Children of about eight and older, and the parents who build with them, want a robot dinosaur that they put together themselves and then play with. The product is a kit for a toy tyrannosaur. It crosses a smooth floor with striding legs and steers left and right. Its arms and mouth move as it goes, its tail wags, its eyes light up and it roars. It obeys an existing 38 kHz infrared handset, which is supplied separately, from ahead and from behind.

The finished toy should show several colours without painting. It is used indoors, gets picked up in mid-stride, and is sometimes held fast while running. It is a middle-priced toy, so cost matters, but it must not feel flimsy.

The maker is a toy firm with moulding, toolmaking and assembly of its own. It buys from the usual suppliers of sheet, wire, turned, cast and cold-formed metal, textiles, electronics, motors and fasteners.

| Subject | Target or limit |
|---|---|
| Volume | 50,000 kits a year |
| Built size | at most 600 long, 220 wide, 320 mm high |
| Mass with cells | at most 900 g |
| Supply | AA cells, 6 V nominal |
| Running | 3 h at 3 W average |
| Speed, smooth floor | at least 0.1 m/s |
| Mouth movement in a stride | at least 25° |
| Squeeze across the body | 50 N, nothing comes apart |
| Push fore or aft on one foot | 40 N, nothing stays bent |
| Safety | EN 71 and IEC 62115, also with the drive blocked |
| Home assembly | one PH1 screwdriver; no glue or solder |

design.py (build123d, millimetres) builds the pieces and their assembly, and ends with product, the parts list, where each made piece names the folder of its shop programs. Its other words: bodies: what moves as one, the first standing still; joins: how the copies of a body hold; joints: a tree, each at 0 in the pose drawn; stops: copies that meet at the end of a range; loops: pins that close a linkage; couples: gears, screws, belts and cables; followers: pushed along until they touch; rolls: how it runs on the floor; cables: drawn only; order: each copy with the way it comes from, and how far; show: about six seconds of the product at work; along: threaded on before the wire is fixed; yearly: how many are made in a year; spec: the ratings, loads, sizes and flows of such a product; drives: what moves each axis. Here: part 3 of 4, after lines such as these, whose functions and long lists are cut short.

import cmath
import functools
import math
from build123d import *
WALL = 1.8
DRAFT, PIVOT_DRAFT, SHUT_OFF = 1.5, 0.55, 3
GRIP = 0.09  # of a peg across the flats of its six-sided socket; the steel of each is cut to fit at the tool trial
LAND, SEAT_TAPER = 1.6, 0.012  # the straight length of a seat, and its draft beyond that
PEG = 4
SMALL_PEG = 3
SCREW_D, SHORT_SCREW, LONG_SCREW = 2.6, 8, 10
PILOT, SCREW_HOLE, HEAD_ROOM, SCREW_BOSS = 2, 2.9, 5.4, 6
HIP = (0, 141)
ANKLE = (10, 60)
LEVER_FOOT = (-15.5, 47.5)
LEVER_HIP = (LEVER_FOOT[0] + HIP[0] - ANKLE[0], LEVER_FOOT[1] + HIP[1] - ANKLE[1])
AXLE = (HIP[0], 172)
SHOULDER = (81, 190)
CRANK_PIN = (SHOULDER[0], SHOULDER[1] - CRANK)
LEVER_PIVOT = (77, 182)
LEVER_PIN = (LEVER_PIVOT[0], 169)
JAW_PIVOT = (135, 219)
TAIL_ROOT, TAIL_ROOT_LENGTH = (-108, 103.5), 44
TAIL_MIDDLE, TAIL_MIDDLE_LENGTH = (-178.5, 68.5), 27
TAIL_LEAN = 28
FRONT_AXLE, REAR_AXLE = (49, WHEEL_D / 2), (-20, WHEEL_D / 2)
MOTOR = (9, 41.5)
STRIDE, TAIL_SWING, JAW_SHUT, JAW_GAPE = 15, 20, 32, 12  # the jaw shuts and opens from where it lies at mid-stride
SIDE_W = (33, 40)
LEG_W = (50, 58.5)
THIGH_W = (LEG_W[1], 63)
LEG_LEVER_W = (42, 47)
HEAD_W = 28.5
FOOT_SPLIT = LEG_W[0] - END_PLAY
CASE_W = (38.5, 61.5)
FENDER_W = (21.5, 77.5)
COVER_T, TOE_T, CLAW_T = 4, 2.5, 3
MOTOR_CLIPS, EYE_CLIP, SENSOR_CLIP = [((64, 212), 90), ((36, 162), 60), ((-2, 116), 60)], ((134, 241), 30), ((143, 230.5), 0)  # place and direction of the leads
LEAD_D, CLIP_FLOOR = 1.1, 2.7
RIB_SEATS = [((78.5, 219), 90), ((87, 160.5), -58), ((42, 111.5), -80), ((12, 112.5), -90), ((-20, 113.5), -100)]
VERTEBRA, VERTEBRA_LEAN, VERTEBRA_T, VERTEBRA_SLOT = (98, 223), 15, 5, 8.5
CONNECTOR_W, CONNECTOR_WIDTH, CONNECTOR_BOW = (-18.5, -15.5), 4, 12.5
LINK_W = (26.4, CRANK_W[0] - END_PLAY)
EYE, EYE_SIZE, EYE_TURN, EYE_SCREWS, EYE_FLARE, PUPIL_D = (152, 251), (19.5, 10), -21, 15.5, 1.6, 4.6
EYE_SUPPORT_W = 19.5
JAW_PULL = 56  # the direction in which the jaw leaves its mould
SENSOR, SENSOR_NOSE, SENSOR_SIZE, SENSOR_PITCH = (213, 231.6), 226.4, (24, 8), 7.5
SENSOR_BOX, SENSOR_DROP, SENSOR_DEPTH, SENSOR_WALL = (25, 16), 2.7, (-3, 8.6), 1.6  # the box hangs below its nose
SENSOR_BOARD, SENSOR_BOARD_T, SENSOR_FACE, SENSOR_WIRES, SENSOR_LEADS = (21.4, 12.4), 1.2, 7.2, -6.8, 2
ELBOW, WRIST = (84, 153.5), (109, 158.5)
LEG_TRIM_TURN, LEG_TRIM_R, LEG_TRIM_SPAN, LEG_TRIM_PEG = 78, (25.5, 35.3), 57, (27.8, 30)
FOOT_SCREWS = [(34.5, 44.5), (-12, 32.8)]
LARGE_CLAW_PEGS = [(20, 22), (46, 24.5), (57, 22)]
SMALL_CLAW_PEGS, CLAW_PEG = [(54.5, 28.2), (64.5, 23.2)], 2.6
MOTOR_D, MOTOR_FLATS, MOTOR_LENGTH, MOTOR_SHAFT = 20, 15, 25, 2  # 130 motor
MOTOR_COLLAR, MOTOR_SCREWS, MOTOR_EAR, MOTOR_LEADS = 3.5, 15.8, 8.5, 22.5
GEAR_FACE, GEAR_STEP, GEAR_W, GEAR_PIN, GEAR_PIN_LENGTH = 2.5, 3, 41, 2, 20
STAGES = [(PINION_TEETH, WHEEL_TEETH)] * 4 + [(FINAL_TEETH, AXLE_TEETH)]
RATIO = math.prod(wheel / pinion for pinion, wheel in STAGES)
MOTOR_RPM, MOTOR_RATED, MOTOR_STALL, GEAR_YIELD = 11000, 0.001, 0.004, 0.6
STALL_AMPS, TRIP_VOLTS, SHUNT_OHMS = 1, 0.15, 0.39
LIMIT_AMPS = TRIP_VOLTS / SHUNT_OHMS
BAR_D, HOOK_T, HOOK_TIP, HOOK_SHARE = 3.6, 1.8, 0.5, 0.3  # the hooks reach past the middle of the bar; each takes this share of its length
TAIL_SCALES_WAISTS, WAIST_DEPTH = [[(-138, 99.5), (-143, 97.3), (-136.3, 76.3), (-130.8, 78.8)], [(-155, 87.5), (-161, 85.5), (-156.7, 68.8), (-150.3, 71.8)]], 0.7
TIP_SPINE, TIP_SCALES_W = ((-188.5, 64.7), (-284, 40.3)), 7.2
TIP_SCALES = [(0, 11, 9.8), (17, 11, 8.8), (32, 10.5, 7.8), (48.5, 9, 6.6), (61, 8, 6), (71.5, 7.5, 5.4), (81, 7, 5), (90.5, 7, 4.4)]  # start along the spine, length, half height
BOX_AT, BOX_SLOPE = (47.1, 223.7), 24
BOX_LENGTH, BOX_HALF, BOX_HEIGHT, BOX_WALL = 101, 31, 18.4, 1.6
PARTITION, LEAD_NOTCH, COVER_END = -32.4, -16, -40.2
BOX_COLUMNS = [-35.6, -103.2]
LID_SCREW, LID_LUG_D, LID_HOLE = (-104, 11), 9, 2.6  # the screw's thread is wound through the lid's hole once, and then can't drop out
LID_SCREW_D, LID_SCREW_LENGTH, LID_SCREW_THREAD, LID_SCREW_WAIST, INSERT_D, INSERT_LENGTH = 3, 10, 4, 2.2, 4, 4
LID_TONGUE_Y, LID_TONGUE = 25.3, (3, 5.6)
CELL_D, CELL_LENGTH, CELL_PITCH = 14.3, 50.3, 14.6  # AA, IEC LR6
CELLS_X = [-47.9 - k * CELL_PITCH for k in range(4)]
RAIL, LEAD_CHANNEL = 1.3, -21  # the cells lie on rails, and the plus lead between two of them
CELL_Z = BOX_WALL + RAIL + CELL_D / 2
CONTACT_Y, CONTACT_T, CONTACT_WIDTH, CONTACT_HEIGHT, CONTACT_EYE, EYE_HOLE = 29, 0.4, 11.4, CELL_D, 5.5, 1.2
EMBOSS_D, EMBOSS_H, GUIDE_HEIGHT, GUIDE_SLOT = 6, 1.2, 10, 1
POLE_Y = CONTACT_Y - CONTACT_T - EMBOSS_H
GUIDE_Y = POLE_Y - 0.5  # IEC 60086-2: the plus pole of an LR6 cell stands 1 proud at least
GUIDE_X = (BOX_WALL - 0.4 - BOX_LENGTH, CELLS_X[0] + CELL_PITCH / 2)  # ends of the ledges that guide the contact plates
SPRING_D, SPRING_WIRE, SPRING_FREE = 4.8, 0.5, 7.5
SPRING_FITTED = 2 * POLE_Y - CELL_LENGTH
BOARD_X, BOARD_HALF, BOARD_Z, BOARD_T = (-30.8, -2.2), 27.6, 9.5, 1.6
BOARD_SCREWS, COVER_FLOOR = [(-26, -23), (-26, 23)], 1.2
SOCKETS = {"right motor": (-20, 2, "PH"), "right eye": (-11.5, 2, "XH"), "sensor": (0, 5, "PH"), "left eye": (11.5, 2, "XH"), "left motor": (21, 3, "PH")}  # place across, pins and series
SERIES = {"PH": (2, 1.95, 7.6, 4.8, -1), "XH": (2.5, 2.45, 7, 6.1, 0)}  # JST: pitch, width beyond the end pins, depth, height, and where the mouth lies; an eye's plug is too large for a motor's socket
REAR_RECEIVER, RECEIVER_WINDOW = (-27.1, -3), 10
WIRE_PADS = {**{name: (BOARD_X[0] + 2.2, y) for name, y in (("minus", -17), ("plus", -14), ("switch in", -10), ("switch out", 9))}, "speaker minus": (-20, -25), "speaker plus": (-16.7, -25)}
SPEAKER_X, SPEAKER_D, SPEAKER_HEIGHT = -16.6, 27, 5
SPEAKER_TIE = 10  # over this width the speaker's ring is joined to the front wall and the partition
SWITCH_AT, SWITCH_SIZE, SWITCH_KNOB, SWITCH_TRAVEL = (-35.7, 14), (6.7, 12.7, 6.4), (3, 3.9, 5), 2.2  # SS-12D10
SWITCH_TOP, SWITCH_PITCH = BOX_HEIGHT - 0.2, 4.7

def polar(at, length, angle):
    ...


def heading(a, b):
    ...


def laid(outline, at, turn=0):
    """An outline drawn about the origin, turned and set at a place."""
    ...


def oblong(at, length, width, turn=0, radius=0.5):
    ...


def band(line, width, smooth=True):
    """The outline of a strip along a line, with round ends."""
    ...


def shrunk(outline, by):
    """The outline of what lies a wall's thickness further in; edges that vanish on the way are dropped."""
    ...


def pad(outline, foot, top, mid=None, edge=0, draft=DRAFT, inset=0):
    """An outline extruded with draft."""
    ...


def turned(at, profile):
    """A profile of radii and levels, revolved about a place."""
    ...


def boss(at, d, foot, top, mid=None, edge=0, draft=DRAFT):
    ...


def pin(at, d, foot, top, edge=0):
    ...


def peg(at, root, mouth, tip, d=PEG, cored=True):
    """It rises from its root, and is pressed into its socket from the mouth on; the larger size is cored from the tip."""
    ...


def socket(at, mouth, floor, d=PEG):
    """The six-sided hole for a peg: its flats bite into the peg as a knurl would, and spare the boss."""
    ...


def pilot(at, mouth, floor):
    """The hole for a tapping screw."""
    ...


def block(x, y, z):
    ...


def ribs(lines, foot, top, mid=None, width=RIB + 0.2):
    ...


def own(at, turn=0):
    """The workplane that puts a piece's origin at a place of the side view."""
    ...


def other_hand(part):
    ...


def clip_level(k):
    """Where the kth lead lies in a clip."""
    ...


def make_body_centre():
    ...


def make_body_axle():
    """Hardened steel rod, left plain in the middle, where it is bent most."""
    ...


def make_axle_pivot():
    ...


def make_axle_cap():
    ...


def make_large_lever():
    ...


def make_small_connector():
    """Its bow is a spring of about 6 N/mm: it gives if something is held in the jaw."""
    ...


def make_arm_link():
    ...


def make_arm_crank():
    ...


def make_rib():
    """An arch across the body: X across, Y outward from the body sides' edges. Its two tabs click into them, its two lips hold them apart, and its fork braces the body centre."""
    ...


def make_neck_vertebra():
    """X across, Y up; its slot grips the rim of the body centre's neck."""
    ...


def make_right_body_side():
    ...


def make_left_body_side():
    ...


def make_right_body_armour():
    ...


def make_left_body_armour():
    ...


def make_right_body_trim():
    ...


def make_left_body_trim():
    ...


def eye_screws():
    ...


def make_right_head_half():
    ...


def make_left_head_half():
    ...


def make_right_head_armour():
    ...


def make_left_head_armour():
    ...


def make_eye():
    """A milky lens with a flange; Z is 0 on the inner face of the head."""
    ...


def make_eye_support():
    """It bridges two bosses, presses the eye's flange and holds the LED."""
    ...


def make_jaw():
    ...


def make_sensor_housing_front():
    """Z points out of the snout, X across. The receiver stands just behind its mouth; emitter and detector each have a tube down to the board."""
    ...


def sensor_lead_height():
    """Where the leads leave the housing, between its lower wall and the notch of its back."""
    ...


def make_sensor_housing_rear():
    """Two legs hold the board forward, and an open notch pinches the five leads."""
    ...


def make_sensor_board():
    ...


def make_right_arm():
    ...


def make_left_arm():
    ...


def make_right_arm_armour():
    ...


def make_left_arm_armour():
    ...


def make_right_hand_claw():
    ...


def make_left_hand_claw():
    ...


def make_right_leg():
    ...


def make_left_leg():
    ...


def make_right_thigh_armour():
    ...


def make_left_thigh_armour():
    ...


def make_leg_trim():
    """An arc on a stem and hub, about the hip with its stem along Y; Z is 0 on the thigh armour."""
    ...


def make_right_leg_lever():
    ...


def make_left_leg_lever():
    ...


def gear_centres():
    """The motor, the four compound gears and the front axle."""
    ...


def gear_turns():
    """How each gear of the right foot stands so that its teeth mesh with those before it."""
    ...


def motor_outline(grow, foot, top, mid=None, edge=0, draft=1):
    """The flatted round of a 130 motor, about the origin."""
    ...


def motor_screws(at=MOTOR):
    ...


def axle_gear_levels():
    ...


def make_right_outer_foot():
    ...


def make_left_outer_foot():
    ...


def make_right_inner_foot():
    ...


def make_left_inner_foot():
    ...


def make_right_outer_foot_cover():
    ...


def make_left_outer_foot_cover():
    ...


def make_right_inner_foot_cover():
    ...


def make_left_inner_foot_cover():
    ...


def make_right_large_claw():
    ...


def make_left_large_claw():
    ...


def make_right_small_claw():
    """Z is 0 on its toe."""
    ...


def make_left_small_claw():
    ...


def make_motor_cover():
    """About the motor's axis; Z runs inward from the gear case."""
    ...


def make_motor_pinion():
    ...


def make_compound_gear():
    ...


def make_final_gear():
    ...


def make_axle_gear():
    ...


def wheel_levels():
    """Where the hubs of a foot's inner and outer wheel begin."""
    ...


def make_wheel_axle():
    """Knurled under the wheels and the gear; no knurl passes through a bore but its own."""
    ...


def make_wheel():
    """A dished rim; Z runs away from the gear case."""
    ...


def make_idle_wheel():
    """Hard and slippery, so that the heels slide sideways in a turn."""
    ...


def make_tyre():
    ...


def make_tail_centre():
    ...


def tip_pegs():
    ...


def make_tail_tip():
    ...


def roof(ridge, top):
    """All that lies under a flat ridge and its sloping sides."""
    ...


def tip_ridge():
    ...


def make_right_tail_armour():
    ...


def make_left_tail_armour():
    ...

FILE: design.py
def make_right_tip_armour():
    top = TIP_SCALES_W
    edge = [p for start, length, half in TIP_SCALES for waist in [1.2 + half / 6]
            for p in ((start + 1, waist, 0.3), (start + 1, half * 0.55, 0.5), (start - 1, half, 0.4), (start + length - 2.5, half * 0.9, 0.5), (start + length, half * 0.55, 0.5), (start + length, waist, 0.3))][1:-1]
    outline = laid(edge + [(x, -y, r) for x, y, r in edge[::-1]], TIP_SPINE[0], heading(*TIP_SPINE))
    waists = [oblong(((start + length + following + 1) / 2, 0), following + 0.6 - start - length, 7, radius=0.2) for (start, length, _), (following, *_) in zip(TIP_SCALES, TIP_SCALES[1:])]
    with BuildPart(own(TIP_SPINE[0], heading(*TIP_SPINE))) as part:
        add(pad(outline, 2, top + 1, draft=1))
        add(roof(tip_ridge(), top), mode=Mode.INTERSECT)
        add([roof(tip_ridge(), top - WALL), *(pad(laid(waist, TIP_SPINE[0], heading(*TIP_SPINE)), top + 0.1, top - WAIST_DEPTH) for waist in waists)], mode=Mode.SUBTRACT)
        add([peg(p, top - 1, top - WALL, top - WALL - 4.5, SMALL_PEG) for p in tip_pegs()])
    return part.part


def make_left_tip_armour():
    return other_hand(make_right_tip_armour())


def contact_places():
    """Middle along the box, side, and the number of cells that each contact plate meets."""
    a, b, c, d = CELLS_X
    return [((a + b) / 2, 1, 2), ((b + c) / 2, -1, 2), ((c + d) / 2, 1, 2), (a, -1, 1), (d, -1, 1)]


def box_outline(rear=-BOX_LENGTH, front=0):
    return [(rear, -BOX_HALF, 2.5), (front, -BOX_HALF, 2.5), (front, BOX_HALF, 2.5), (rear, BOX_HALF, 2.5)]


def plug_opening():
    return pad(oblong((-1, 0.5), 5, 50.1, radius=0.7), BOX_HEIGHT + 1, BOARD_Z + BOARD_T - 0.2, draft=SHUT_OFF)


def insert_top():
    """Above the insert is room for the whole thread of the undone screw."""
    return BOX_HEIGHT + BOX_WALL - LID_SCREW_LENGTH + LID_SCREW_THREAD


def make_battery_base():
    floor, top = BOX_WALL, BOX_HEIGHT
    with BuildPart() as part:
        add(pad(box_outline(), top, 0, draft=0.7, edge=0.6))
        add(pad(shrunk(box_outline(), BOX_WALL), top + 0.1, floor, draft=0.7), mode=Mode.SUBTRACT)
        add([pad(oblong((PARTITION, 0), BOX_WALL, 2 * BOX_HALF - 2), floor - 0.2, top, draft=0.6), boss((BOX_COLUMNS[1], 0), PEG + 3.6, top, 0, draft=0.7), boss((BOX_COLUMNS[0], 0), PEG + 3.3, floor - 0.2, top, draft=0.7)])
        # cradles between the cells, and the guides of the contact plates: one ledge along each side, run into the rear wall
        add(ribs([[(x + CELL_PITCH / 2, -16), (x + CELL_PITCH / 2, 16)] for x in CELLS_X], floor - 0.2, floor + RAIL + 3.2, width=1.6))
        add(ribs([[(CELLS_X[0] + 3, y), (start, y)] for y, start in ((LEAD_CHANNEL - LEAD_D - 0.07, CELLS_X[2] - 3), (LEAD_CHANNEL + LEAD_D + 0.07, CELLS_X[3] - 3), (-LEAD_CHANNEL, CELLS_X[3] - 3))], floor - 0.2, floor + RAIL))
        add([pad(oblong((sum(GUIDE_X) / 2, side * (GUIDE_Y + 1.45)), GUIDE_X[1] - GUIDE_X[0], 2.9, radius=0.3), floor - 0.2, floor + GUIDE_HEIGHT, draft=0.6) for side in (1, -1)])
        for x, side, cells in contact_places():
            width = CONTACT_WIDTH + (cells - 1) * CELL_PITCH
            add([pad(oblong((x, side * (CONTACT_Y - GUIDE_SLOT / 2)), width - GRIP, GUIDE_SLOT, radius=0.1), floor + RAIL, top, draft=-0.7), pad(oblong((x, side * (CONTACT_Y - 2.4)), width - 2.2, 3.6, radius=0.2), floor, top, draft=-0.7)], mode=Mode.SUBTRACT)
        # lug for the insert of the lid's screw
        add(boss(LID_SCREW, LID_LUG_D, top, 0, draft=0.7))
        add([turned(LID_SCREW, [(0, top), (INSERT_D / 2 + 0.4, top), (INSERT_D / 2 + 0.3, insert_top()), (INSERT_D / 2, insert_top()), (INSERT_D / 2 - 0.04, insert_top() - INSERT_LENGTH - 1), (0, insert_top() - INSERT_LENGTH - 1)]),
             boss(LID_SCREW, LID_LUG_D - 4, -0.1, insert_top() - INSERT_LENGTH - 2.5)], mode=Mode.SUBTRACT)
        # seat of the switch: a ledge takes the finger's push, and the control cover keeps it in
        ledge = SWITCH_TOP - SWITCH_SIZE[2]
        add(pad(oblong((SWITCH_AT[0] - 0.1, SWITCH_AT[1]), SWITCH_SIZE[0] + 2.9, SWITCH_SIZE[1] + 3, radius=1), floor - 0.2, top - 0.4, draft=0.6))
        add([pad(oblong(SWITCH_AT, SWITCH_SIZE[0] + 0.2, SWITCH_SIZE[1] + 0.2, radius=0.1), ledge, top + 0.1, draft=-0.6), pad(oblong(SWITCH_AT, SWITCH_SIZE[0] - 2, SWITCH_SIZE[1] - 1), ledge + 0.1, floor + 0.5, draft=0.6),
             pad(oblong((PARTITION, SWITCH_AT[1] - SWITCH_PITCH / 2), 5, SWITCH_PITCH + 2.6), top + 0.1, 6, draft=0.6)], mode=Mode.SUBTRACT)
        # seats of the board and the speaker
        add([boss(p, SCREW_BOSS, floor - 0.2, BOARD_Z) for p in BOARD_SCREWS] + ribs([[(-1.4, y), (-4.5, y)] for y in (-16, 16)], floor - 0.2, BOARD_Z, width=1.6) + [boss((SPEAKER_X, 0), SPEAKER_D + 2.6, floor - 0.2, floor + 2)])
        add(pad(oblong((SPEAKER_X, 0), SPEAKER_D + 4, SPEAKER_TIE, radius=0.3), floor - 0.2, floor + 2))
        add([boss((SPEAKER_X, 0), SPEAKER_D + 0.3, floor + 2.1, floor), *(pad(band([(SPEAKER_X - half, y), (SPEAKER_X + half, y)], 1.8), floor + 0.1, -0.1) for y, half in ((-8, 5), (-4, 8), (4, 8), (8, 5)))], mode=Mode.SUBTRACT)
        add([*(pilot(p, BOARD_Z, floor) for p in BOARD_SCREWS), pilot((BOX_COLUMNS[0], 0), top, top - 9.5), boss((BOX_COLUMNS[1], 0), PEG, top + 0.1, top - 9.5, draft=1), *(socket((x, 0), 0, top - 11) for x in BOX_COLUMNS), plug_opening(),
             pad(oblong((PARTITION, LEAD_NOTCH), 4, 5.4), top + 0.1, floor, draft=0.7)], mode=Mode.SUBTRACT)
    return part.part


def make_control_cover():
    """It shuts in the board and the switch; a window lets the handset reach the rear receiver."""
    under, top = BOX_HEIGHT, BOX_HEIGHT + BOX_WALL
    seat = BOARD_Z + BOARD_T
    with BuildPart() as part:
        add(pad(box_outline(COVER_END), under, top, edge=0.6))
        add([boss(p, HEAD_ROOM + 2.8, under + 0.2, seat, draft=1) for p in BOARD_SCREWS])
        add([*(boss(p, HEAD_ROOM + 0.3, top + 0.1, seat + COVER_FLOOR, draft=1) for p in BOARD_SCREWS), *(pin(p, SCREW_HOLE, 0, top) for p in (*BOARD_SCREWS, (BOX_COLUMNS[0], 0)))], mode=Mode.SUBTRACT)
        add([boss(REAR_RECEIVER, RECEIVER_WINDOW, top, under, draft=20), pad(oblong(SWITCH_AT, SWITCH_KNOB[0] + 0.9, SWITCH_KNOB[1] + SWITCH_TRAVEL + 1, radius=0.3), top + 0.1, under - 0.1)], mode=Mode.SUBTRACT)
    return part.part


def make_battery_lid():
    """Two tongues slide under the control cover, and one captive screw holds the rear."""
    under, top = BOX_HEIGHT, BOX_HEIGHT + BOX_WALL
    reach, width = LID_TONGUE
    with BuildPart() as part:
        add([pad(box_outline(front=COVER_END - 0.2), under, top, edge=0.6), boss(LID_SCREW, LID_LUG_D, under, top, edge=0.6)])
        add(ribs([[(CELLS_X[0] + 2, y), (CELLS_X[-1] - 2, y)] for y in (-13, 13)], under + 0.2, CELL_Z + CELL_D / 2 + 0.3))
        add([pad(oblong((COVER_END - 0.2, way * LID_TONGUE_Y), 2 * reach, width, radius=1), under, under - 1.4, edge=0.5) for way in (1, -1)])
        add(pin(LID_SCREW, LID_HOLE, 0, 25), mode=Mode.SUBTRACT)
    return part.part


def contact_poles(cells):
    return [(k - (cells - 1) / 2) * CELL_PITCH for k in range(cells)]


def contact_outline(cells):
    """Its edges wedge into the drafted guides."""
    half = CONTACT_WIDTH / 2 + contact_poles(cells)[-1]
    return [(a * (half + (b > 0) * CONTACT_HEIGHT * SEAT_TAPER), b * CONTACT_HEIGHT / 2, 1) for a, b in ((-1, -1), (1, -1), (1, 1), (-1, 1))]


def contact(cells):
    with BuildPart() as part:
        add(pad(contact_outline(cells), 0, CONTACT_T, draft=0))
        for level, mode in ((CONTACT_T, Mode.ADD), (0, Mode.SUBTRACT)):
            with Locations(*((x, 0, level) for x in contact_poles(cells))):
                Cone(EMBOSS_D / 2 + EMBOSS_H, EMBOSS_D / 2, EMBOSS_H, align=(Align.CENTER, Align.CENTER, Align.MIN), mode=mode)
        if cells == 1:
            with Locations((0, -CONTACT_EYE)):
                Hole(EYE_HOLE / 2)
    return part.part


def make_bridge_contact():
    return contact(2)


def make_end_contact():
    return contact(1)


def make_contact_spring():
    with BuildPart() as part:
        with BuildSketch():
            Circle(SPRING_D / 2)
            Circle(SPRING_D / 2 - SPRING_WIRE, mode=Mode.SUBTRACT)
        extrude(amount=SPRING_FITTED)
    return part.part


def make_main_board():
    with BuildPart() as part:
        with BuildSketch():
            with Locations((sum(BOARD_X) / 2, 0)):
                RectangleRounded(BOARD_X[1] - BOARD_X[0], 2 * BOARD_HALF, 1.5)
            with Locations(*BOARD_SCREWS):
                Circle(SCREW_HOLE / 2, mode=Mode.SUBTRACT)
        extrude(amount=BOARD_T)
    return part.part


# Bought parts; the solder pins of the headers are left off
def make_motor():
    """Can and end cap of a 130 motor: front face at 0, shaft along Z."""
    with BuildPart() as part:
        add([motor_outline(0, -MOTOR_LENGTH, 0, draft=0), pin((0, 0), 6, 0, 1.6), pin((0, 0), 10, -MOTOR_LENGTH - 2, -MOTOR_LENGTH)])
        add([pin((0, 0), MOTOR_SHAFT + 0.05, -MOTOR_LENGTH - 1, 2), pin((0, 0), 13.4, -19, -2)], mode=Mode.SUBTRACT)
    return part.part


def make_motor_rotor():
    with BuildPart() as part:
        add([pin((0, 0), MOTOR_SHAFT, -MOTOR_LENGTH - 0.8, 9.5, edge=0.2), pin((0, 0), 12.8, -18.8, -2.2)])
    return part.part


def make_screw(length):
    """Pan-head tapping screw with a cross recess."""
    with BuildPart() as part:
        add(turned((0, 0), [(0, -length), (0.25, -length), (SCREW_D / 2, 2.08 - length), (SCREW_D / 2, 0), (2.45, 0), (2.45, 1.25), (1.65, 2.16), (0, 2.16)]))
        add([block((-1.2, 1.2), (-0.3, 0.3), (1, 3)), block((-0.3, 0.3), (-1.2, 1.2), (1, 3))], mode=Mode.SUBTRACT)
    return part.part


def make_lid_screw():
    """Captive pan-head screw: its shank is thinner than its thread."""
    tip, thread = -LID_SCREW_LENGTH, LID_SCREW_THREAD - LID_SCREW_LENGTH
    with BuildPart() as part:
        add(turned((0, 0), [(0, tip), (LID_SCREW_D / 2, tip), (LID_SCREW_D / 2, thread), (LID_SCREW_WAIST / 2, thread), (LID_SCREW_WAIST / 2, 0), (2.8, 0), (2.8, 1.4), (1.9, 2.4), (0, 2.4)]))
        add([block((-1.4, 1.4), (-0.3, 0.3), (1, 3)), block((-0.3, 0.3), (-1.4, 1.4), (1, 3))], mode=Mode.SUBTRACT)
    return part.part


def make_insert():
    with BuildPart() as part:
        Cylinder(INSERT_D / 2, INSERT_LENGTH, align=(Align.CENTER, Align.CENTER, Align.MAX))
        Hole(LID_SCREW_D / 2)
    return part.part


def make_gear_pin():
    with BuildPart() as part:
        Cylinder(GEAR_PIN / 2, GEAR_PIN_LENGTH, align=(Align.CENTER, Align.CENTER, Align.MIN))
        chamfer(part.edges().filter_by(GeomType.CIRCLE), 0.2)
    return part.part


def make_cell():
    r = CELL_D / 2
    with BuildPart() as part:
        add(turned((0, 0), [(0, 0), (r - 0.4, 0), (r, 0.5), (r, 48.6), (r - 0.4, 49.1), (2.55, 49.1), (2.55, CELL_LENGTH), (0, CELL_LENGTH)]))
    return part.part


def make_led():
    with BuildPart() as part:
        add([pin((0, 0), 3.8, 0, 1), pin((0, 0), 3, 1, 3.66), block((-1.5, 1.5), (-0.25, 0.25), (-4, 0))])
        with Locations((0, 0, 3.66)):
            Sphere(1.5, arc_size1=0, align=(Align.CENTER, Align.CENTER, Align.MIN))
    return part.part


def make_speaker():
    with BuildPart() as part:
        add(turned((0, 0), [(0, 1.6), (11.5, 0.6), (12, 0), (SPEAKER_D / 2, 0), (SPEAKER_D / 2, 2.2), (8, 3.2), (7.5, SPEAKER_HEIGHT), (0, SPEAKER_HEIGHT)]))
    return part.part


def make_switch():
    """Body of a slide switch, its top face at 0."""
    x, y, z = SWITCH_SIZE
    a, b = SWITCH_KNOB[0] / 2 + 0.1, (SWITCH_KNOB[1] + SWITCH_TRAVEL) / 2 + 0.1
    with BuildPart() as part:
        add([block((-x / 2, x / 2), (-y / 2, y / 2), (-z, 0)), *(block((-0.6, 0.6), (k * SWITCH_PITCH - 0.3, k * SWITCH_PITCH + 0.3), (-z - 4, -z)) for k in (-1, 0, 1))])
        add([block((-a, a), (-b, b), (-1, 1)), block((-2.6, 2.6), (-4 - SWITCH_TRAVEL / 2, 4 + SWITCH_TRAVEL / 2), (-3.6, -0.5))], mode=Mode.SUBTRACT)
    return part.part


def make_switch_slider():
    x, y, z = SWITCH_KNOB
    with BuildPart() as part:
        add([block((-x / 2, x / 2), (-y / 2, y / 2), (-1, z)), block((-2.55, 2.55), (-4, 4), (-3.55, -0.55))])
    return part.part


def make_socket(pins, series="PH"):
    """JST side-entry header: mouth at X = 0, standing on Z = 0."""
    pitch, end, depth, height, _ = SERIES[series]
    half = (pins - 1) * pitch / 2 + end
    with BuildPart() as part:
        add(block((-depth, 0), (-half, half), (0, height)))
        add([block((-5, 1), (0.5 - half, half - 0.5), (0.6, height - 0.6)), block((-4, 1), (-0.6, 0.6), (height - 0.8, height + 0.2))], mode=Mode.SUBTRACT)
    return part.part


def make_plug(pins, series="PH"):
    """JST housing with its key, as it sits in the header."""
    pitch, end, _, height, _ = SERIES[series]
    half = (pins - 1) * pitch / 2 + end - 0.49
    with BuildPart() as part:
        add([block((-5, 0), (-half, half), (0.6, height - 0.6)), block((0, 1.9), (-half - 0.4, half + 0.4), (0.3, height - 0.2)), block((-3.5, 0), (-0.5, 0.5), (height - 0.8, height - 0.1))])
    return part.part


# Placing. side is 1 on the robot's right (toward -y) and -1 on its left.
SIDES = {"Right": 1, "Left": -1}


def at(place, level=0, turn=0):
    return Plane.XZ.location * Location((*place, level), turn)


def on(side, place, level=0, turn=0, way=1):
    """For a piece that serves both sides: its Z points outward, or inward if way is -1."""
    return at(place, side * level, turn) * Rot(0, 0 if side * way > 0 else 180, 0)


def across(place, turn=0):
    return at(place, 0, turn) * Rot(0, 90, 0)


def in_box(x=0, y=0, z=0):
    return at(BOX_AT, 0, BOX_SLOPE) * Rot(-90, 0, 0) * Pos(x, y, z)


def point(place, level=0):
    return [place[0], -level, place[1]]


def box_point(x, y, z):
    return [round(v, 2) for v in in_box(x, y, z).position]


def way_of(angle):
    return [round(v, 4) for v in point(polar((0, 0), 1, angle))]


def socket_place(name):
    y, _, series = SOCKETS[name]
    return in_box(SERIES[series][-1], y, BOARD_Z + BOARD_T)


def cell_place(k):
    """The cells lie head to tail; each plus pole touches its plate, and a spring presses each minus pole."""
    way = 1 if k % 2 == 0 else -1
    return in_box(CELLS_X[k], way * (POLE_Y - CELL_LENGTH), CELL_Z) * Rot(-90 * way, 0, 0)


def contact_place(x, side):
    return in_box(x, side * CONTACT_Y, CELL_Z) * Rot(0, 0, 0 if side > 0 else 180) * Rot(90, 0, 0)


def wheel_places(axle):
    return [on(side, axle, level, way=way) for side in (1, -1) for level, way in zip(wheel_levels(), (-1, 1))]


if __name__ == "__main__":
    both = (1, -1)
    centres, turns = gear_centres(), gear_turns()
    claw_levels = (CASE_W[1], CASE_W[0] + TOE_T, FENDER_W[0])
    right_claw, left_claw, leg_trim, motor_cover = make_right_small_claw(), make_left_small_claw(), make_leg_trim(), make_motor_cover()
    rib, crank, arm_link, eye, eye_support, led = make_rib(), make_arm_crank(), make_arm_link(), make_eye(), make_eye_support(), make_led()
    motor, rotor, pinion, gear, axle_gear, gear_pin = make_motor(), make_motor_rotor(), make_motor_pinion(), make_compound_gear(), make_axle_gear(), make_gear_pin()
    final_gear, wheel_axle, wheel, tyre, idle_wheel, cell, spring = make_final_gear(), make_wheel_axle(), make_wheel(), make_tyre(), make_idle_wheel(), make_cell(), make_contact_spring()
    bridge_contact, end_contact, short_screw, long_screw = make_bridge_contact(), make_end_contact(), make_screw(SHORT_SCREW), make_screw(LONG_SCREW)
    assembly = Compound(children=[
        at(HIP) * make_body_centre(),  # Body centre-1
        at(HIP) * make_right_body_side(),  # Right body side-1
        at(HIP) * make_left_body_side(),  # Left body side-1
        at(HIP) * make_right_body_armour(),  # Right body armour-1
        at(HIP) * make_left_body_armour(),  # Left body armour-1
        at(HIP) * make_right_body_trim(),  # Right body trim-1
        at(HIP) * make_left_body_trim(),  # Left body trim-1
        *[across(place, turn - 90) * rib for place, turn in RIB_SEATS],  # Rib
        across(VERTEBRA, VERTEBRA_LEAN) * make_neck_vertebra(),  # Neck vertebra-1
        at(AXLE) * make_body_axle(),  # Body axle-1
        at(AXLE) * make_axle_pivot(),  # Axle pivot-1
        at(AXLE) * make_axle_cap(),  # Axle cap-1
        at(LEVER_PIVOT) * make_large_lever(),  # Large lever-1
        at(AXLE, CONNECTOR_W[0], heading(AXLE, LEVER_PIN)) * make_small_connector(),  # Small connector-1
        *[on(side, SHOULDER) * crank for side in both],  # Arm crank
        *[at(AXLE, side * LINK_W[1], heading(AXLE, CRANK_PIN)) * Rot(180 * (side > 0), 0, 0) * arm_link for side in both],  # Arm link
        at(SHOULDER) * make_right_arm(),  # Right arm-1
        at(SHOULDER) * make_left_arm(),  # Left arm-1
        at(SHOULDER) * make_right_arm_armour(),  # Right arm armour-1
        at(SHOULDER) * make_left_arm_armour(),  # Left arm armour-1
        at(WRIST) * make_right_hand_claw(),  # Right hand claw-1
        at(WRIST) * make_left_hand_claw(),  # Left hand claw-1
        at(JAW_PIVOT) * make_right_head_half(),  # Right head half-1
        at(JAW_PIVOT) * make_left_head_half(),  # Left head half-1
        at(JAW_PIVOT) * make_right_head_armour(),  # Right head armour-1
        at(JAW_PIVOT) * make_left_head_armour(),  # Left head armour-1
        at(JAW_PIVOT, 0, JAW_PULL - 90) * make_jaw(),  # Jaw-1
        *[on(side, EYE, HEAD_W - WALL, EYE_TURN) * eye for side in both],  # Eye
        *[on(side, EYE, EYE_SUPPORT_W, EYE_TURN) * eye_support for side in both],  # Eye support
        *[on(side, EYE, EYE_SUPPORT_W - WALL - 1, EYE_TURN) * led for side in both],  # Eye LED
        across(SENSOR) * make_sensor_housing_front(),  # Sensor housing front-1
        across(SENSOR) * make_sensor_housing_rear(),  # Sensor housing rear-1
        across(SENSOR) * Pos(0, 0, SENSOR_FACE - SENSOR_BOARD_T) * make_sensor_board(),  # Sensor board-1
        at(HIP) * make_right_leg(),  # Right leg-1
        at(HIP) * make_left_leg(),  # Left leg-1
        at(HIP) * make_right_thigh_armour(),  # Right thigh armour-1
        at(HIP) * make_left_thigh_armour(),  # Left thigh armour-1
        *[on(side, HIP, THIGH_W[1], LEG_TRIM_TURN - 90) * leg_trim for side in both],  # Leg trim
        at(LEVER_HIP) * make_right_leg_lever(),  # Right leg lever-1
        at(LEVER_HIP) * make_left_leg_lever(),  # Left leg lever-1
        at(ANKLE) * make_right_outer_foot(),  # Right outer foot-1
        at(ANKLE) * make_left_outer_foot(),  # Left outer foot-1
        at(ANKLE) * make_right_inner_foot(),  # Right inner foot-1
        at(ANKLE) * make_left_inner_foot(),  # Left inner foot-1
        at(ANKLE) * make_right_outer_foot_cover(),  # Right outer foot cover-1
        at(ANKLE) * make_left_outer_foot_cover(),  # Left outer foot cover-1
        at(ANKLE) * make_right_inner_foot_cover(),  # Right inner foot cover-1
        at(ANKLE) * make_left_inner_foot_cover(),  # Left inner foot cover-1
        at(LARGE_CLAW_PEGS[0]) * make_right_large_claw(),  # Right large claw-1
        at(LARGE_CLAW_PEGS[0]) * make_left_large_claw(),  # Left large claw-1
        *[at(SMALL_CLAW_PEGS[0], level) * right_claw for level in claw_levels],  # Right small claw
        *[at(SMALL_CLAW_PEGS[0], -level) * left_claw for level in claw_levels],  # Left small claw
        *[on(side, MOTOR, CASE_W[0], way=-1) * motor_cover for side in both],  # Motor cover
        *[on(side, MOTOR, CASE_W[0]) * motor for side in both],  # Motor
        *[on(side, MOTOR, CASE_W[0]) * rotor for side in both],  # Motor rotor
        *[on(side, MOTOR, GEAR_W - 0.5) * pinion for side in both],  # Motor pinion
        *[on(side, centres[k + 1], GEAR_W + k * GEAR_STEP, turns[k + 1]) * gear for side in both for k in range(3)],  # Compound gear
        *[on(side, centres[4], GEAR_W + 3 * GEAR_STEP, turns[4]) * final_gear for side in both],  # Final gear
        *[on(side, place, (sum(CASE_W) - GEAR_PIN_LENGTH) / 2 - 0.1) * gear_pin for side in both for place in centres[1:5]],  # Gear pin
        *[on(side, FRONT_AXLE, axle_gear_levels()[0], turns[5]) * axle_gear for side in both],  # Axle gear
        *[on(side, axle, sum(CASE_W) / 2) * wheel_axle for side in both for axle in (FRONT_AXLE, REAR_AXLE)],  # Wheel axle
        *[place * wheel for place in wheel_places(FRONT_AXLE)],  # Wheel
        *[place * tyre for place in wheel_places(FRONT_AXLE)],  # Tyre
        *[place * idle_wheel for place in wheel_places(REAR_AXLE)],  # Idle wheel
        at(TAIL_ROOT, 0, TAIL_LEAN) * make_tail_centre(),  # Tail centre-1
        at(TAIL_MIDDLE, 0, TAIL_LEAN) * make_tail_tip(),  # Tail tip-1
        at(TAIL_ROOT, 0, TAIL_LEAN) * make_right_tail_armour(),  # Right tail armour-1
        at(TAIL_ROOT, 0, TAIL_LEAN) * make_left_tail_armour(),  # Left tail armour-1
        at(TIP_SPINE[0], 0, heading(*TIP_SPINE)) * make_right_tip_armour(),  # Right tip armour-1
        at(TIP_SPINE[0], 0, heading(*TIP_SPINE)) * make_left_tip_armour(),  # Left tip armour-1
        in_box() * make_battery_base(),  # Battery base-1
        in_box() * make_control_cover(),  # Control cover-1
        in_box() * make_battery_lid(),  # Battery lid-1
        *[contact_place(x, side) * bridge_contact for x, side, cells in contact_places() if cells == 2],  # Bridge contact
        *[contact_place(x, side) * end_contact for x, side, cells in contact_places() if cells == 1],  # End contact
        *[cell_place(k) * Pos(0, 0, -SPRING_FITTED) * spring for k in range(4)],  # Contact spring
        *[cell_place(k) * cell for k in range(4)],  # Cell
        in_box(z=BOARD_Z) * make_main_board(),  # Main board-1
        in_box(SPEAKER_X, 0, BOX_WALL) * make_speaker(),  # Speaker-1
        in_box(*SWITCH_AT, SWITCH_TOP) * make_switch(),  # Power switch-1
        in_box(SWITCH_AT[0], SWITCH_AT[1] + SWITCH_TRAVEL / 2, SWITCH_TOP) * make_switch_slider(),  # Power switch slider-1
        *[socket_place(name) * make_socket(2, "XH") for name in ("right eye", "left eye")],  # Eye socket
        socket_place("right motor") * make_socket(2),  # Two-pin socket-1
        socket_place("left motor") * make_socket(3),  # Three-pin socket-1
        socket_place("sensor") * make_socket(5),  # Five-pin socket-1
        *[socket_place(name) * make_plug(2, "XH") for name in ("right eye", "left eye")],  # Eye plug
        socket_place("right motor") * make_plug(2),  # Two-pin plug-1
        socket_place("left motor") * make_plug(3),  # Three-pin plug-1
        socket_place("sensor") * make_plug(5),  # Five-pin plug-1
        *[on(side, place, EYE_SUPPORT_W - WALL, way=-1) * short_screw for side in both for place in eye_screws()],  # Short screw
        *[in_box(*place, BOARD_Z + BOARD_T + COVER_FLOOR) * short_screw for place in BOARD_SCREWS],  # Short screw
        *[on(side, place, FOOT_SPLIT - WALL, way=-1) * long_screw for side in both for place in FOOT_SCREWS],  # Long screw
        *[on(side, place, CASE_W[0] - MOTOR_EAR - WALL, way=-1) * long_screw for side in both for place in motor_screws()],  # Long screw
        in_box(BOX_COLUMNS[0], 0, BOX_HEIGHT + BOX_WALL) * long_screw,  # Long screw-9
        in_box(*LID_SCREW, insert_top()) * make_insert(),  # Lid insert-1
        in_box(*LID_SCREW, BOX_HEIGHT + BOX_WALL) * make_lid_screw(),  # Lid screw-1
    ])


ORANGE, GREY, WHITE, DARK, MILKY = "#f5761f plastic", "#5c5f61 plastic", "#f4f4f4 plastic", "#1c1c1e plastic", "#e6dcdc plastic"
HANDED = {"body side": ORANGE, "body armour": GREY, "body trim": WHITE, "arm": ORANGE, "arm armour": GREY, "hand claw": GREY, "head half": ORANGE, "head armour": GREY, "leg": ORANGE, "thigh armour": GREY, "leg lever": DARK,
          "outer foot": ORANGE, "inner foot": ORANGE, "outer foot cover": ORANGE, "inner foot cover": ORANGE, "large claw": WHITE, "small claw": WHITE, "tail armour": GREY, "tip armour": GREY}
SINGLE = {"Body centre": ORANGE, "Rib": MILKY, "Neck vertebra": MILKY, "Axle cap": ORANGE, "Large lever": DARK, "Small connector": DARK, "Arm crank": GREY, "Arm link": WHITE, "Jaw": ORANGE, "Eye": MILKY, "Eye support": MILKY,
          "Sensor housing front": DARK, "Sensor housing rear": DARK, "Leg trim": WHITE, "Motor cover": ORANGE, "Wheel": DARK, "Tail centre": ORANGE, "Tail tip": ORANGE, "Battery base": ORANGE, "Control cover": ORANGE, "Battery lid": ORANGE}
MOTOR_NAME = "brushed DC motor, size 130, 6 V, 11000 rpm, 4 mN m and 1 A at stall, with knurled shaft and 100 nF suppression capacitor"
SWITCH_NAME = "slide switch SS-12D10, single pole, 2 A"
Y = [0, 1, 0]


def made(name, material, finish):
    return {name: {"folder": name.lower().replace(" ", "_"), "material": material, "finish": finish}}


def copies(name, first, count=1):
    return [f"{name}-{first + k}" for k in range(count)]


def hinge(name, base, moves, place, level=0, axis=Y, **more):
    return {"name": name, "type": "hinge", "on": base, "moves": moves, "at": point(place, level), "axis": axis, **more}


def put(names, way=None, travel=30):
    return {"put": [names] if isinstance(names, str) else names, **({"from": way, "travel": travel} if way else {})}


def group(name, *steps):
    return {"group": name, "steps": list(steps)}


def lead(colour, *stations, d=1.1):
    """A wire through stations (body, point); it heads from the station before to the one after."""
    spots = [Vector(*p) for _, p in stations]
    ways = [(spots[min(k + 1, len(spots) - 1)] - spots[k]).normalized() if k == 0 else (spots[k] - spots[k - 1]).normalized() if k == len(spots) - 1 else
            ((spots[k + 1] - spots[k]).normalized() + (spots[k] - spots[k - 1]).normalized()).normalized() for k in range(len(spots))]
    return {"d": d, "finish": f"{colour} plastic", "through": [[body, [round(v, 2) for v in p], [round(v, 3) for v in way]] for (body, p), way in zip(stations, ways)]}


def from_plug(name, number):
    """The first two stations of the wire on one pin of a plug."""
    y, pins, series = SOCKETS[name]
    pitch, *_, height, mouth = SERIES[series]
    return [("trunk", box_point(x, y + (number - (pins - 1) / 2) * pitch, BOARD_Z + BOARD_T + height / 2)) for x in (mouth + 1.9, mouth + 6)]


def through_clip(clip, side, k, way=1):
    """Three stations of the kth lead in a clip; way is -1 if it runs against the clip's direction."""
    return [("trunk", point(polar(clip[0], way * along, clip[1]), side * clip_level(k))) for along in (-2.5, 0, 2.5)]

def side_of(hand):
    """Bodies, joints, joins, wires and steps of assembly of one side."""
    side, n, low = SIDES[hand], 1 if hand == "Right" else 2, hand.lower()
    out, inward = [0, -side, 0], [0, side, 0]
    one = lambda name: f"{hand} {name}-1"
    gears, pins, claws = [*copies("Compound gear", 3 * n - 2, 3), f"Final gear-{n}"], copies("Gear pin", 4 * n - 3, 4), copies(f"{hand} small claw", 1, 3)
    wheels, tyres, idlers, axles = (copies(name, 2 * n - 1, 2) for name in ("Wheel", "Tyre", "Idle wheel", "Wheel axle"))
    case_screws, cover_screws = copies("Long screw", 2 * n - 1, 2), copies("Long screw", 2 * n + 3, 2)
    foot, leg, arm, middle = f"{low} foot", f"{low} leg", f"{low} arm", side * sum(CASE_W) / 2
    train = [f"{low} motor", *(f"{low} gear {k + 1}" for k in range(4)), f"{low} wheels"]
    toothed_copies = [f"Motor pinion-{n}", *gears, f"Axle gear-{n}"]
    swing = {"range": [-STRIDE, STRIDE], "holds_by": "load"} if side > 0 else {}  # the wheels push the legs through the stride, and the geared motors hold them there
    return {
        "bodies": {leg: [one("leg"), one("thigh armour"), f"Leg trim-{n}"], f"{low} leg lever": [one("leg lever")], arm: [one("arm"), one("arm armour"), one("hand claw"), f"Arm crank-{n}"], f"{low} arm link": [f"Arm link-{n}"],
                   foot: [one("outer foot"), one("inner foot"), one("outer foot cover"), one("inner foot cover"), one("large claw"), *claws, *pins, f"Motor-{n}", f"Motor cover-{n}", *case_screws, *cover_screws],
                   train[0]: [f"Motor rotor-{n}", toothed_copies[0]], **{name: [copy] for name, copy in zip(train[1:5], gears)},
                   train[5]: [axles[0], toothed_copies[5], *wheels, *tyres], f"{low} rear wheels": [axles[1], *idlers]},
        "joints": [hinge(f"{low} hip", "trunk", leg, HIP, side * LEG_W[0], **swing), hinge(f"{low} ankle", leg, foot, ANKLE, side * (FOOT_SPLIT - 5)),
                   hinge(f"{low} leg lever", foot, f"{low} leg lever", LEVER_FOOT, side * (FOOT_SPLIT + 6)), hinge(f"{low} shoulder", "trunk", arm, SHOULDER, side * SIDE_W[1]),
                   hinge(f"{low} arm link", arm, f"{low} arm link", CRANK_PIN, side * sum(LINK_W) / 2), hinge(f"{low} rear wheels", foot, f"{low} rear wheels", REAR_AXLE, middle),
                   *(hinge(name, foot, name, place, level) for name, place, level in zip(train, gear_centres(), [side * CASE_W[0], *(side * (GEAR_W + (k + 1) * GEAR_STEP) for k in range(4)), middle]))],
        "loops": [{"between": [f"{low} leg lever", "trunk"], "at": point(LEVER_HIP, side * sum(LEG_LEVER_W) / 2), "axis": Y},
                  *({"between": ["axle", body], "type": "slot", "at": point(AXLE, side * level), "axis": [0, 0, 1], "along": Y} for body, level in ((leg, LEG_W[0] + 2.8), (f"{low} arm link", sum(LINK_W) / 2)))],
        "couples": [{"follows": train[k], "drive": train[k + 1], "ratio": -wheel / pinion, "between": toothed_copies[k:k + 2]} for k, (pinion, wheel) in enumerate(STAGES)],
        # torques are after the gears' losses, the peak at the bridge's current limit; speed is that with no load
        "drives": [{"joint": train[5], "by": [f"Motor-{n}", f"Motor rotor-{n}"], "rated": round(MOTOR_RATED * RATIO * GEAR_YIELD, 3), "peak": round(MOTOR_STALL * LIMIT_AMPS / STALL_AMPS * RATIO * GEAR_YIELD, 3), "speed": round(6 * MOTOR_RPM / RATIO)}],
        "joins": [[one(a), one(b), "press"] for a, b in (("body armour", "body side"), ("body trim", "body armour"), ("arm armour", "arm"), ("hand claw", "arm"), ("head armour", "head half"), ("thigh armour", "leg"), ("inner foot", "outer foot"),
                                                         ("outer foot cover", "outer foot"), ("inner foot cover", "inner foot"), ("large claw", "outer foot cover"))]
        + [[a, b, "press"] for a, b in ((one("body side"), "Body centre-1"), (one("head half"), "Body centre-1"), (one("head half"), "Sensor housing front-1"), (one("tail armour"), "Tail centre-1"), (one("tip armour"), "Tail tip-1"),
                                        (f"Arm crank-{n}", one("arm")), (f"Leg trim-{n}", one("thigh armour")), (f"Eye LED-{n}", f"Eye support-{n}"), (toothed_copies[0], f"Motor rotor-{n}"), (toothed_copies[5], axles[0]),
                                        *zip(claws, map(one, ("outer foot", "inner foot", "inner foot cover"))), *zip(tyres, wheels), *((w, axles[k // 2]) for k, w in enumerate(wheels + idlers)))]
        # but for the ribs, these click together and then turn on each other
        + [[a, b, "snap"] for a, b in ((one("leg"), one("body side")), (one("leg"), one("inner foot")), (one("leg lever"), one("outer foot")), (f"Arm link-{n}", f"Arm crank-{n}"),
                                       *((r, one("body side")) for r in copies("Rib", 1, 5)))],
        "cables": [lead(colour, *from_plug(f"{low} motor", k), ("trunk", point((60, 235), side * (18 + 1.3 * k))), ("trunk", point((65, 224), side * (8 + 1.3 * k))), *through_clip(MOTOR_CLIPS[0], side, k, -1),
                        ("trunk", point((60, 192), side * clip_level(k + 0.5))), *(station for clip in MOTOR_CLIPS[1:] for station in through_clip(clip, side, k, -1)), ("trunk", point((-6, 102), side * (10 + 1.3 * k))),
                        *((foot, point(p, side * (w + LEAD_D * k))) for p, w in (((-14, 82), 14), ((-7, 70), 15), ((5, 66), 15), *(((MOTOR[0], MOTOR[1] + up), CASE_W[0] - MOTOR_LEADS - LEAD_D / 2) for up in (18, 14.5, MOTOR_D / 2)))))
                   for k, colour in enumerate(("red", "white"))]
        + [lead(colour, *from_plug(f"{low} eye", k), *(("trunk", point((x, z + 1.2 * k), side * w)) for x, z, w in ((61, 232, 13), (71, 218, 17), (84, 206, 21), (96, 212, 22), (105, 224, 20), (116, 228.5, 19), (126, 234.5, 11))), *through_clip(EYE_CLIP, side, k),
                ("trunk", point((143 + k, 246 - k), side * 9)), ("trunk", point(polar(EYE, 2 * k - 1, EYE_TURN), side * (EYE_SUPPORT_W - WALL - 5)))) for k, colour in enumerate(("red", "black"))],
        "leg": [*(group(f"{low} wheel {k + 1}", put(wheels[k]), put(tyres[k], out if k else inward, 12)) for k in range(2)),
                group(f"{low} motor", put([f"Motor-{n}", f"Motor rotor-{n}"]), put(toothed_copies[0], out, 12)),
                group(f"{low} drive axle", put(axles[0]), put(toothed_copies[5], inward, 30)),
                group(f"{low} inner cover", put(one("inner foot cover")), put(claws[2], out, 8)),
                group(f"{low} armoured leg", put(one("leg")), put(one("thigh armour"), out, 12), put(f"Leg trim-{n}", out, 12)),
                group(f"{low} leg module", put(one("inner foot")), put(claws[1], out), put(pins, out), *(put(g, out) for g in gears), put(f"@{low} drive axle", out, 45), put(axles[1], out, 45), put(one("outer foot"), out), put(case_screws, inward, 45),
                      *(put(name, way, 20) for k, way in enumerate((inward, out)) for name in (f"@{low} wheel {k + 1}", idlers[k])), put(claws[0], out), put(one("outer foot cover"), out, 12), put(one("large claw"), out, 12),
                      put(f"@{low} inner cover", inward, 12), put(one("leg lever"), inward, 50), put(f"@{low} motor", inward, 35), put(f"Motor cover-{n}", inward), put(cover_screws, inward), put(f"@{low} armoured leg", out, 50))],
        "flank": [group(arm, put(one("arm")), put(one("arm armour"), out, 12), put(one("hand claw"), out, 12)),
                  group(f"{low} flank", put(one("body side")), put(one("body armour"), out, 40), put(one("body trim"), out, 40), put(f"@{arm}", out, 35), put(f"Arm crank-{n}", inward, 40), put(f"Arm link-{n}", inward, 35))],
        "head": [put(one("head half")), put(f"Eye-{n}", inward, 35), put(f"Eye support-{n}", inward), put(copies("Short screw", 2 * n - 1, 2), inward), put(f"Eye LED-{n}", inward), put(one("head armour"), out, 12)],
    }


right, left = side_of("Right"), side_of("Left")
RIGHT, LEFT, UP_BOX = [0, -1, 0], [0, 1, 0], way_of(BOX_SLOPE + 90)
TAIL_AXIS, TAIL_PATH = way_of(TAIL_LEAN + 90), [point((0, 0), HOOK_TIP + BAR_D / 2), [12 * v for v in way_of(TAIL_LEAN + 180)]]
PLUGS = [*copies("Eye plug", 1, 2), "Two-pin plug-1", "Three-pin plug-1", "Five-pin plug-1"]
HEADERS = [name.replace("plug", "socket") for name in PLUGS]
CONTACTS = [*copies("Bridge contact", 1, 3), *copies("End contact", 1, 2)]
SPRING_SEATS = ["End contact-1", "Bridge contact-1", "Bridge contact-2", "Bridge contact-3"]
FLOOR_Z, EYE_Z = BOX_WALL + LEAD_D / 2 + 0.05, CELL_Z - CONTACT_EYE

product = {
    "name": "Rex robot dinosaur toy",  # without its infrared handset
    "yearly": 50000,
    "pieces": {
        **{k: v for name, finish in SINGLE.items() for k, v in made(name, "ABS", finish).items()},
        **{k: v for hand in SIDES for name, finish in HANDED.items() for k, v in made(f"{hand} {name}", "ABS", finish).items()},
        **{k: v for name in ("Axle pivot", "Motor pinion", "Compound gear", "Final gear", "Axle gear") for k, v in made(name, "acetal (POM)", WHITE).items()},
        **made("Tyre", "TPE", "black rubber"), **made("Idle wheel", "acetal (POM)", DARK),
        **made("Body axle", "bolt steel 23MnB4", "zinc steel"), **made("Wheel axle", "cold-heading steel C10C", "zinc steel"),
        **made("Bridge contact", "steel DC01", "nickel"), **made("End contact", "steel DC01", "nickel"), **made("Contact spring", "spring steel", "nickel"),
        **made("Main board", "FR4", "green plastic"), **made("Sensor board", "FR4", "green plastic"),
        "Motor": {"bought": MOTOR_NAME, "material": "steel", "finish": "zinc steel", "grams": 12},
        "Motor rotor": {"bought": MOTOR_NAME, "material": "steel", "finish": "steel", "grams": 6},
        "Gear pin": {"bought": f"ISO2338 {GEAR_PIN}x{GEAR_PIN_LENGTH}"},
        "Short screw": {"bought": f"TAPPING {SCREW_D}x{SHORT_SCREW}"},
        "Long screw": {"bought": f"TAPPING {SCREW_D}x{LONG_SCREW}"},
        "Lid screw": {"bought": f"captive pan-head screw M{LID_SCREW_D}x{LID_SCREW_LENGTH} with reduced shank, PH1", "material": "steel", "finish": "zinc steel", "grams": 0.7,
                      "threads": [{"male": True, "d": LID_SCREW_D, "pitch": 0.5, "from": [0, 0, LID_SCREW_THREAD - LID_SCREW_LENGTH], "to": [0, 0, -LID_SCREW_LENGTH]}]},
        "Lid insert": {"bought": f"INSERT M{LID_SCREW_D}x{INSERT_LENGTH}"},
        "Cell": {"bought": "CELL AA"},
        "Eye LED": {"bought": "LED 3", "finish": "#c8e632 plastic"},
        "Speaker": {"bought": "speaker 27 mm, 8 ohm 0.5 W", "material": "steel", "finish": "black plastic", "grams": 5},
        "Power switch": {"bought": SWITCH_NAME, "material": "steel", "finish": "zinc steel", "grams": 1.2},
        "Power switch slider": {"bought": SWITCH_NAME, "material": "PA6", "finish": "black plastic", "grams": 0.1},
        "Eye socket": {"bought": "JST XH side-entry header S2B-XH-A-1, 3 A", "material": "PA6", "finish": WHITE, "grams": 0.3},
        "Eye plug": {"bought": "JST XH plug XHP-2 with crimped contacts, 3 A", "material": "PA6", "finish": WHITE, "grams": 0.3},
        **{f"{word}-pin socket": {"bought": f"JST PH side-entry header S{pins}B-PH-K, 2 A", "material": "PA6", "finish": WHITE, "grams": 0.1 * pins} for word, pins in (("Two", 2), ("Three", 3), ("Five", 5))},
        **{f"{word}-pin plug": {"bought": f"JST PH plug PHR-{pins} with crimped contacts, 2 A", "material": "PA6", "finish": WHITE, "grams": 0.1 * pins} for word, pins in (("Two", 2), ("Three", 3), ("Five", 5))},
    },
    "bodies": {"trunk": ["Body centre-1"], "axle": ["Body axle-1", "Axle pivot-1"], "large lever": ["Large lever-1"], "small connector": ["Small connector-1"], "jaw": ["Jaw-1"], "switch": ["Power switch slider-1"],
               "tail centre": ["Tail centre-1", "Right tail armour-1", "Left tail armour-1"], "tail tip": ["Tail tip-1", "Right tip armour-1", "Left tip armour-1"], **right["bodies"], **left["bodies"]},
    "joins": [*right["joins"], *left["joins"], ["Axle pivot-1", "Body axle-1", "press"], ["Axle cap-1", "Body centre-1", "press"], ["Neck vertebra-1", "Body centre-1", "press"], ["Battery base-1", "Body centre-1", "press"],
              ["Sensor housing rear-1", "Sensor housing front-1", "press"], ["Speaker-1", "Battery base-1", "glue"], ["Lid insert-1", "Battery base-1", "press"],
              # these four click together and then turn on each other
              ["Large lever-1", "Body centre-1", "snap"], ["Small connector-1", "Large lever-1", "snap"], ["Tail centre-1", "Body centre-1", "snap"], ["Tail tip-1", "Tail centre-1", "snap"],
              *([plate, "Battery base-1", "press"] for plate in CONTACTS), *([spring, plate, "solder"] for spring, plate in zip(copies("Contact spring", 1, 4), SPRING_SEATS)),
              *([header, "Main board-1", "solder"] for header in HEADERS),
              *([plug, header, "press"] for plug, header in zip(PLUGS, HEADERS))],  # the plugs hold by their contacts and friction lock, and pull out by hand
    "joints": [*right["joints"], *left["joints"],
               {"name": "axle", "type": "turn-slide", "on": "trunk", "moves": "axle", "at": point(AXLE), "axis": [0, 0, 1]},
               hinge("large lever", "trunk", "large lever", LEVER_PIVOT), hinge("small connector", "large lever", "small connector", LEVER_PIN, sum(CONNECTOR_W) / 2), hinge("jaw", "trunk", "jaw", JAW_PIVOT, range=[-JAW_SHUT, JAW_GAPE]),
               # no load drives the tail: it swings as the body yaws, and its weight brings it back to the middle
               hinge("tail root", "trunk", "tail centre", TAIL_ROOT, axis=TAIL_AXIS, range=[-TAIL_SWING, TAIL_SWING], holds_by="load"),
               hinge("tail middle", "tail centre", "tail tip", TAIL_MIDDLE, axis=TAIL_AXIS, range=[-TAIL_SWING, TAIL_SWING], holds_by="load"),
               {"name": "power", "type": "slide", "on": "trunk", "moves": "switch", "at": box_point(*SWITCH_AT, SWITCH_TOP), "axis": Y, "range": [-SWITCH_TRAVEL, 0]}],
    "stops": [{"joint": "right hip", "at": -STRIDE, "between": ["Body axle-1", "Right body side-1"]}, {"joint": "right hip", "at": STRIDE, "between": ["Body axle-1", "Left body side-1"]},
              *({"joint": "tail root", "at": way * TAIL_SWING, "between": ["Tail centre-1", "Body centre-1"]} for way in (1, -1)),
              *({"joint": "tail middle", "at": way * TAIL_SWING, "between": ["Tail tip-1", "Tail centre-1"]} for way in (1, -1))],
    "loops": [*right["loops"], *left["loops"], {"between": ["axle", "small connector"], "type": "slot", "at": point(AXLE, sum(CONNECTOR_W) / 2), "axis": [0, 0, 1], "along": Y}],
    "couples": [*right["couples"], *left["couples"]],
    "followers": [{"joint": "jaw", "between": ["Jaw-1", "Large lever-1"], "toward": 1}],
    "drives": [*right["drives"], *left["drives"]],
    "rolls": {"along": [1, 0, 0], "wheels": [["right wheels", "Tyre-1", "Tyre-2"], ["right rear wheels", "Idle wheel-1", "Idle wheel-2"], ["left wheels", "Tyre-3", "Tyre-4"], ["left rear wheels", "Idle wheel-3", "Idle wheel-4"]]},
    # 6 V rail: four AA cells, through a 1.5 A resettable fuse, the power switch and a MOSFET that blocks reversed cells; 1.2 A at most. It feeds the regulator and the two H-bridges (two-pin and three-pin plug).
    # A shunt limits each bridge to 0.38 A; the controller reads it, and switches off a motor that has stalled for a second.
    # 3.3 V rail: the board's regulator, 0.4 A at most. It feeds the controller, the voice chip and the speaker's transistor, the rear receiver, the eye LEDs (eye plugs) and the sensor board (five-pin plug, pin for pin from the robot's right: supply, receiver, emitter, detector, ground).
    # The switch cuts everything; there is no brake or encoder. The left motor's third pin is an unused ground.
    "cables": [*right["cables"], *left["cables"],
               *(lead(colour, *from_plug("sensor", k), *(("trunk", point((x, z + 1.2 * (k - 2)), w)) for x, z, w in ((62, 234.5, 6.5), (71, 222.5, 8.5), (79, 219.5, 10.5), (87, 222.5, 17), (97, 232, 21.5), (109, 230, 15), (119, 226.5, 10), (131, 228, 8))),
                      *through_clip(SENSOR_CLIP, 1, 4 - k), ("trunk", point((156, 228.5), clip_level(5.5 - k))), ("trunk", point((185, 224), SENSOR_LEADS * (2 - k) + 3)),
                      *(("trunk", point((SENSOR[0] + x, SENSOR[1] + z), SENSOR_LEADS * (2 - k))) for x, z in (*((SENSOR_DEPTH[0] + d, sensor_lead_height()) for d in (-6, -2, 2.6, 4)), (SENSOR_FACE - SENSOR_BOARD_T, SENSOR_WIRES))), d=1)
                 for k, colour in enumerate(("red", "white", "red", "white", "black"))),
               lead("red", *(("trunk", box_point(*p)) for p in ((CELLS_X[3], CONTACT_T - CONTACT_Y, EYE_Z), (CELLS_X[3] + 1, -27, FLOOR_Z + 0.5), (CELLS_X[3] + 2.5, -24.5, FLOOR_Z + 0.1), (CELLS_X[3] + 5.5, LEAD_CHANNEL - 0.5, FLOOR_Z),
                                                                *((x, LEAD_CHANNEL, FLOOR_Z) for x in (CELLS_X[2] - 6, CELLS_X[2] - 4, CELLS_X[0], CELLS_X[0] + 3, CELLS_X[0] + 5)), (PARTITION - 5, LEAD_NOTCH - 1, FLOOR_Z + 0.4), (PARTITION, LEAD_NOTCH + 1.2, 4), (*WIRE_PADS["plus"], BOARD_Z)))),
               lead("black", *(("trunk", box_point(*p)) for p in ((CELLS_X[0], CONTACT_T - CONTACT_Y, EYE_Z), (CELLS_X[0] + 2.5, -26, FLOOR_Z + 0.6), (CELLS_X[0] + 8, -23.5, FLOOR_Z + 0.2), (PARTITION - 3.5, LEAD_NOTCH - 2, 3), (PARTITION, LEAD_NOTCH - 1.2, 4),
                                                                  (*WIRE_PADS["minus"], BOARD_Z)))),
               lead("red", *(("trunk", box_point(*p)) for p in ((SWITCH_AT[0] + 0.6, SWITCH_AT[1] - SWITCH_PITCH, 8.2), (-31.5, 9.3, 7.4), (-28, 6, 7.2), (-27.5, 0, 7.4), (-28.3, -7, 7.4), (*WIRE_PADS["switch in"], BOARD_Z)))),
               lead("red", *(("trunk", box_point(*p)) for p in ((SWITCH_AT[0] + 0.6, SWITCH_AT[1], 8.2), (-31.2, 13, 7.4), (-28.8, 9.8, 7.8), (*WIRE_PADS["switch out"], BOARD_Z)))),
               *(lead("white", *(("trunk", box_point(*p)) for p in ((x, -10, BOX_WALL + 2.8), (x, -12, 5.8), (x, -22, 6.4), (x, y, 8.2), (x, y, BOARD_Z)))) for x, y in (WIRE_PADS["speaker plus"], WIRE_PADS["speaker minus"]))],
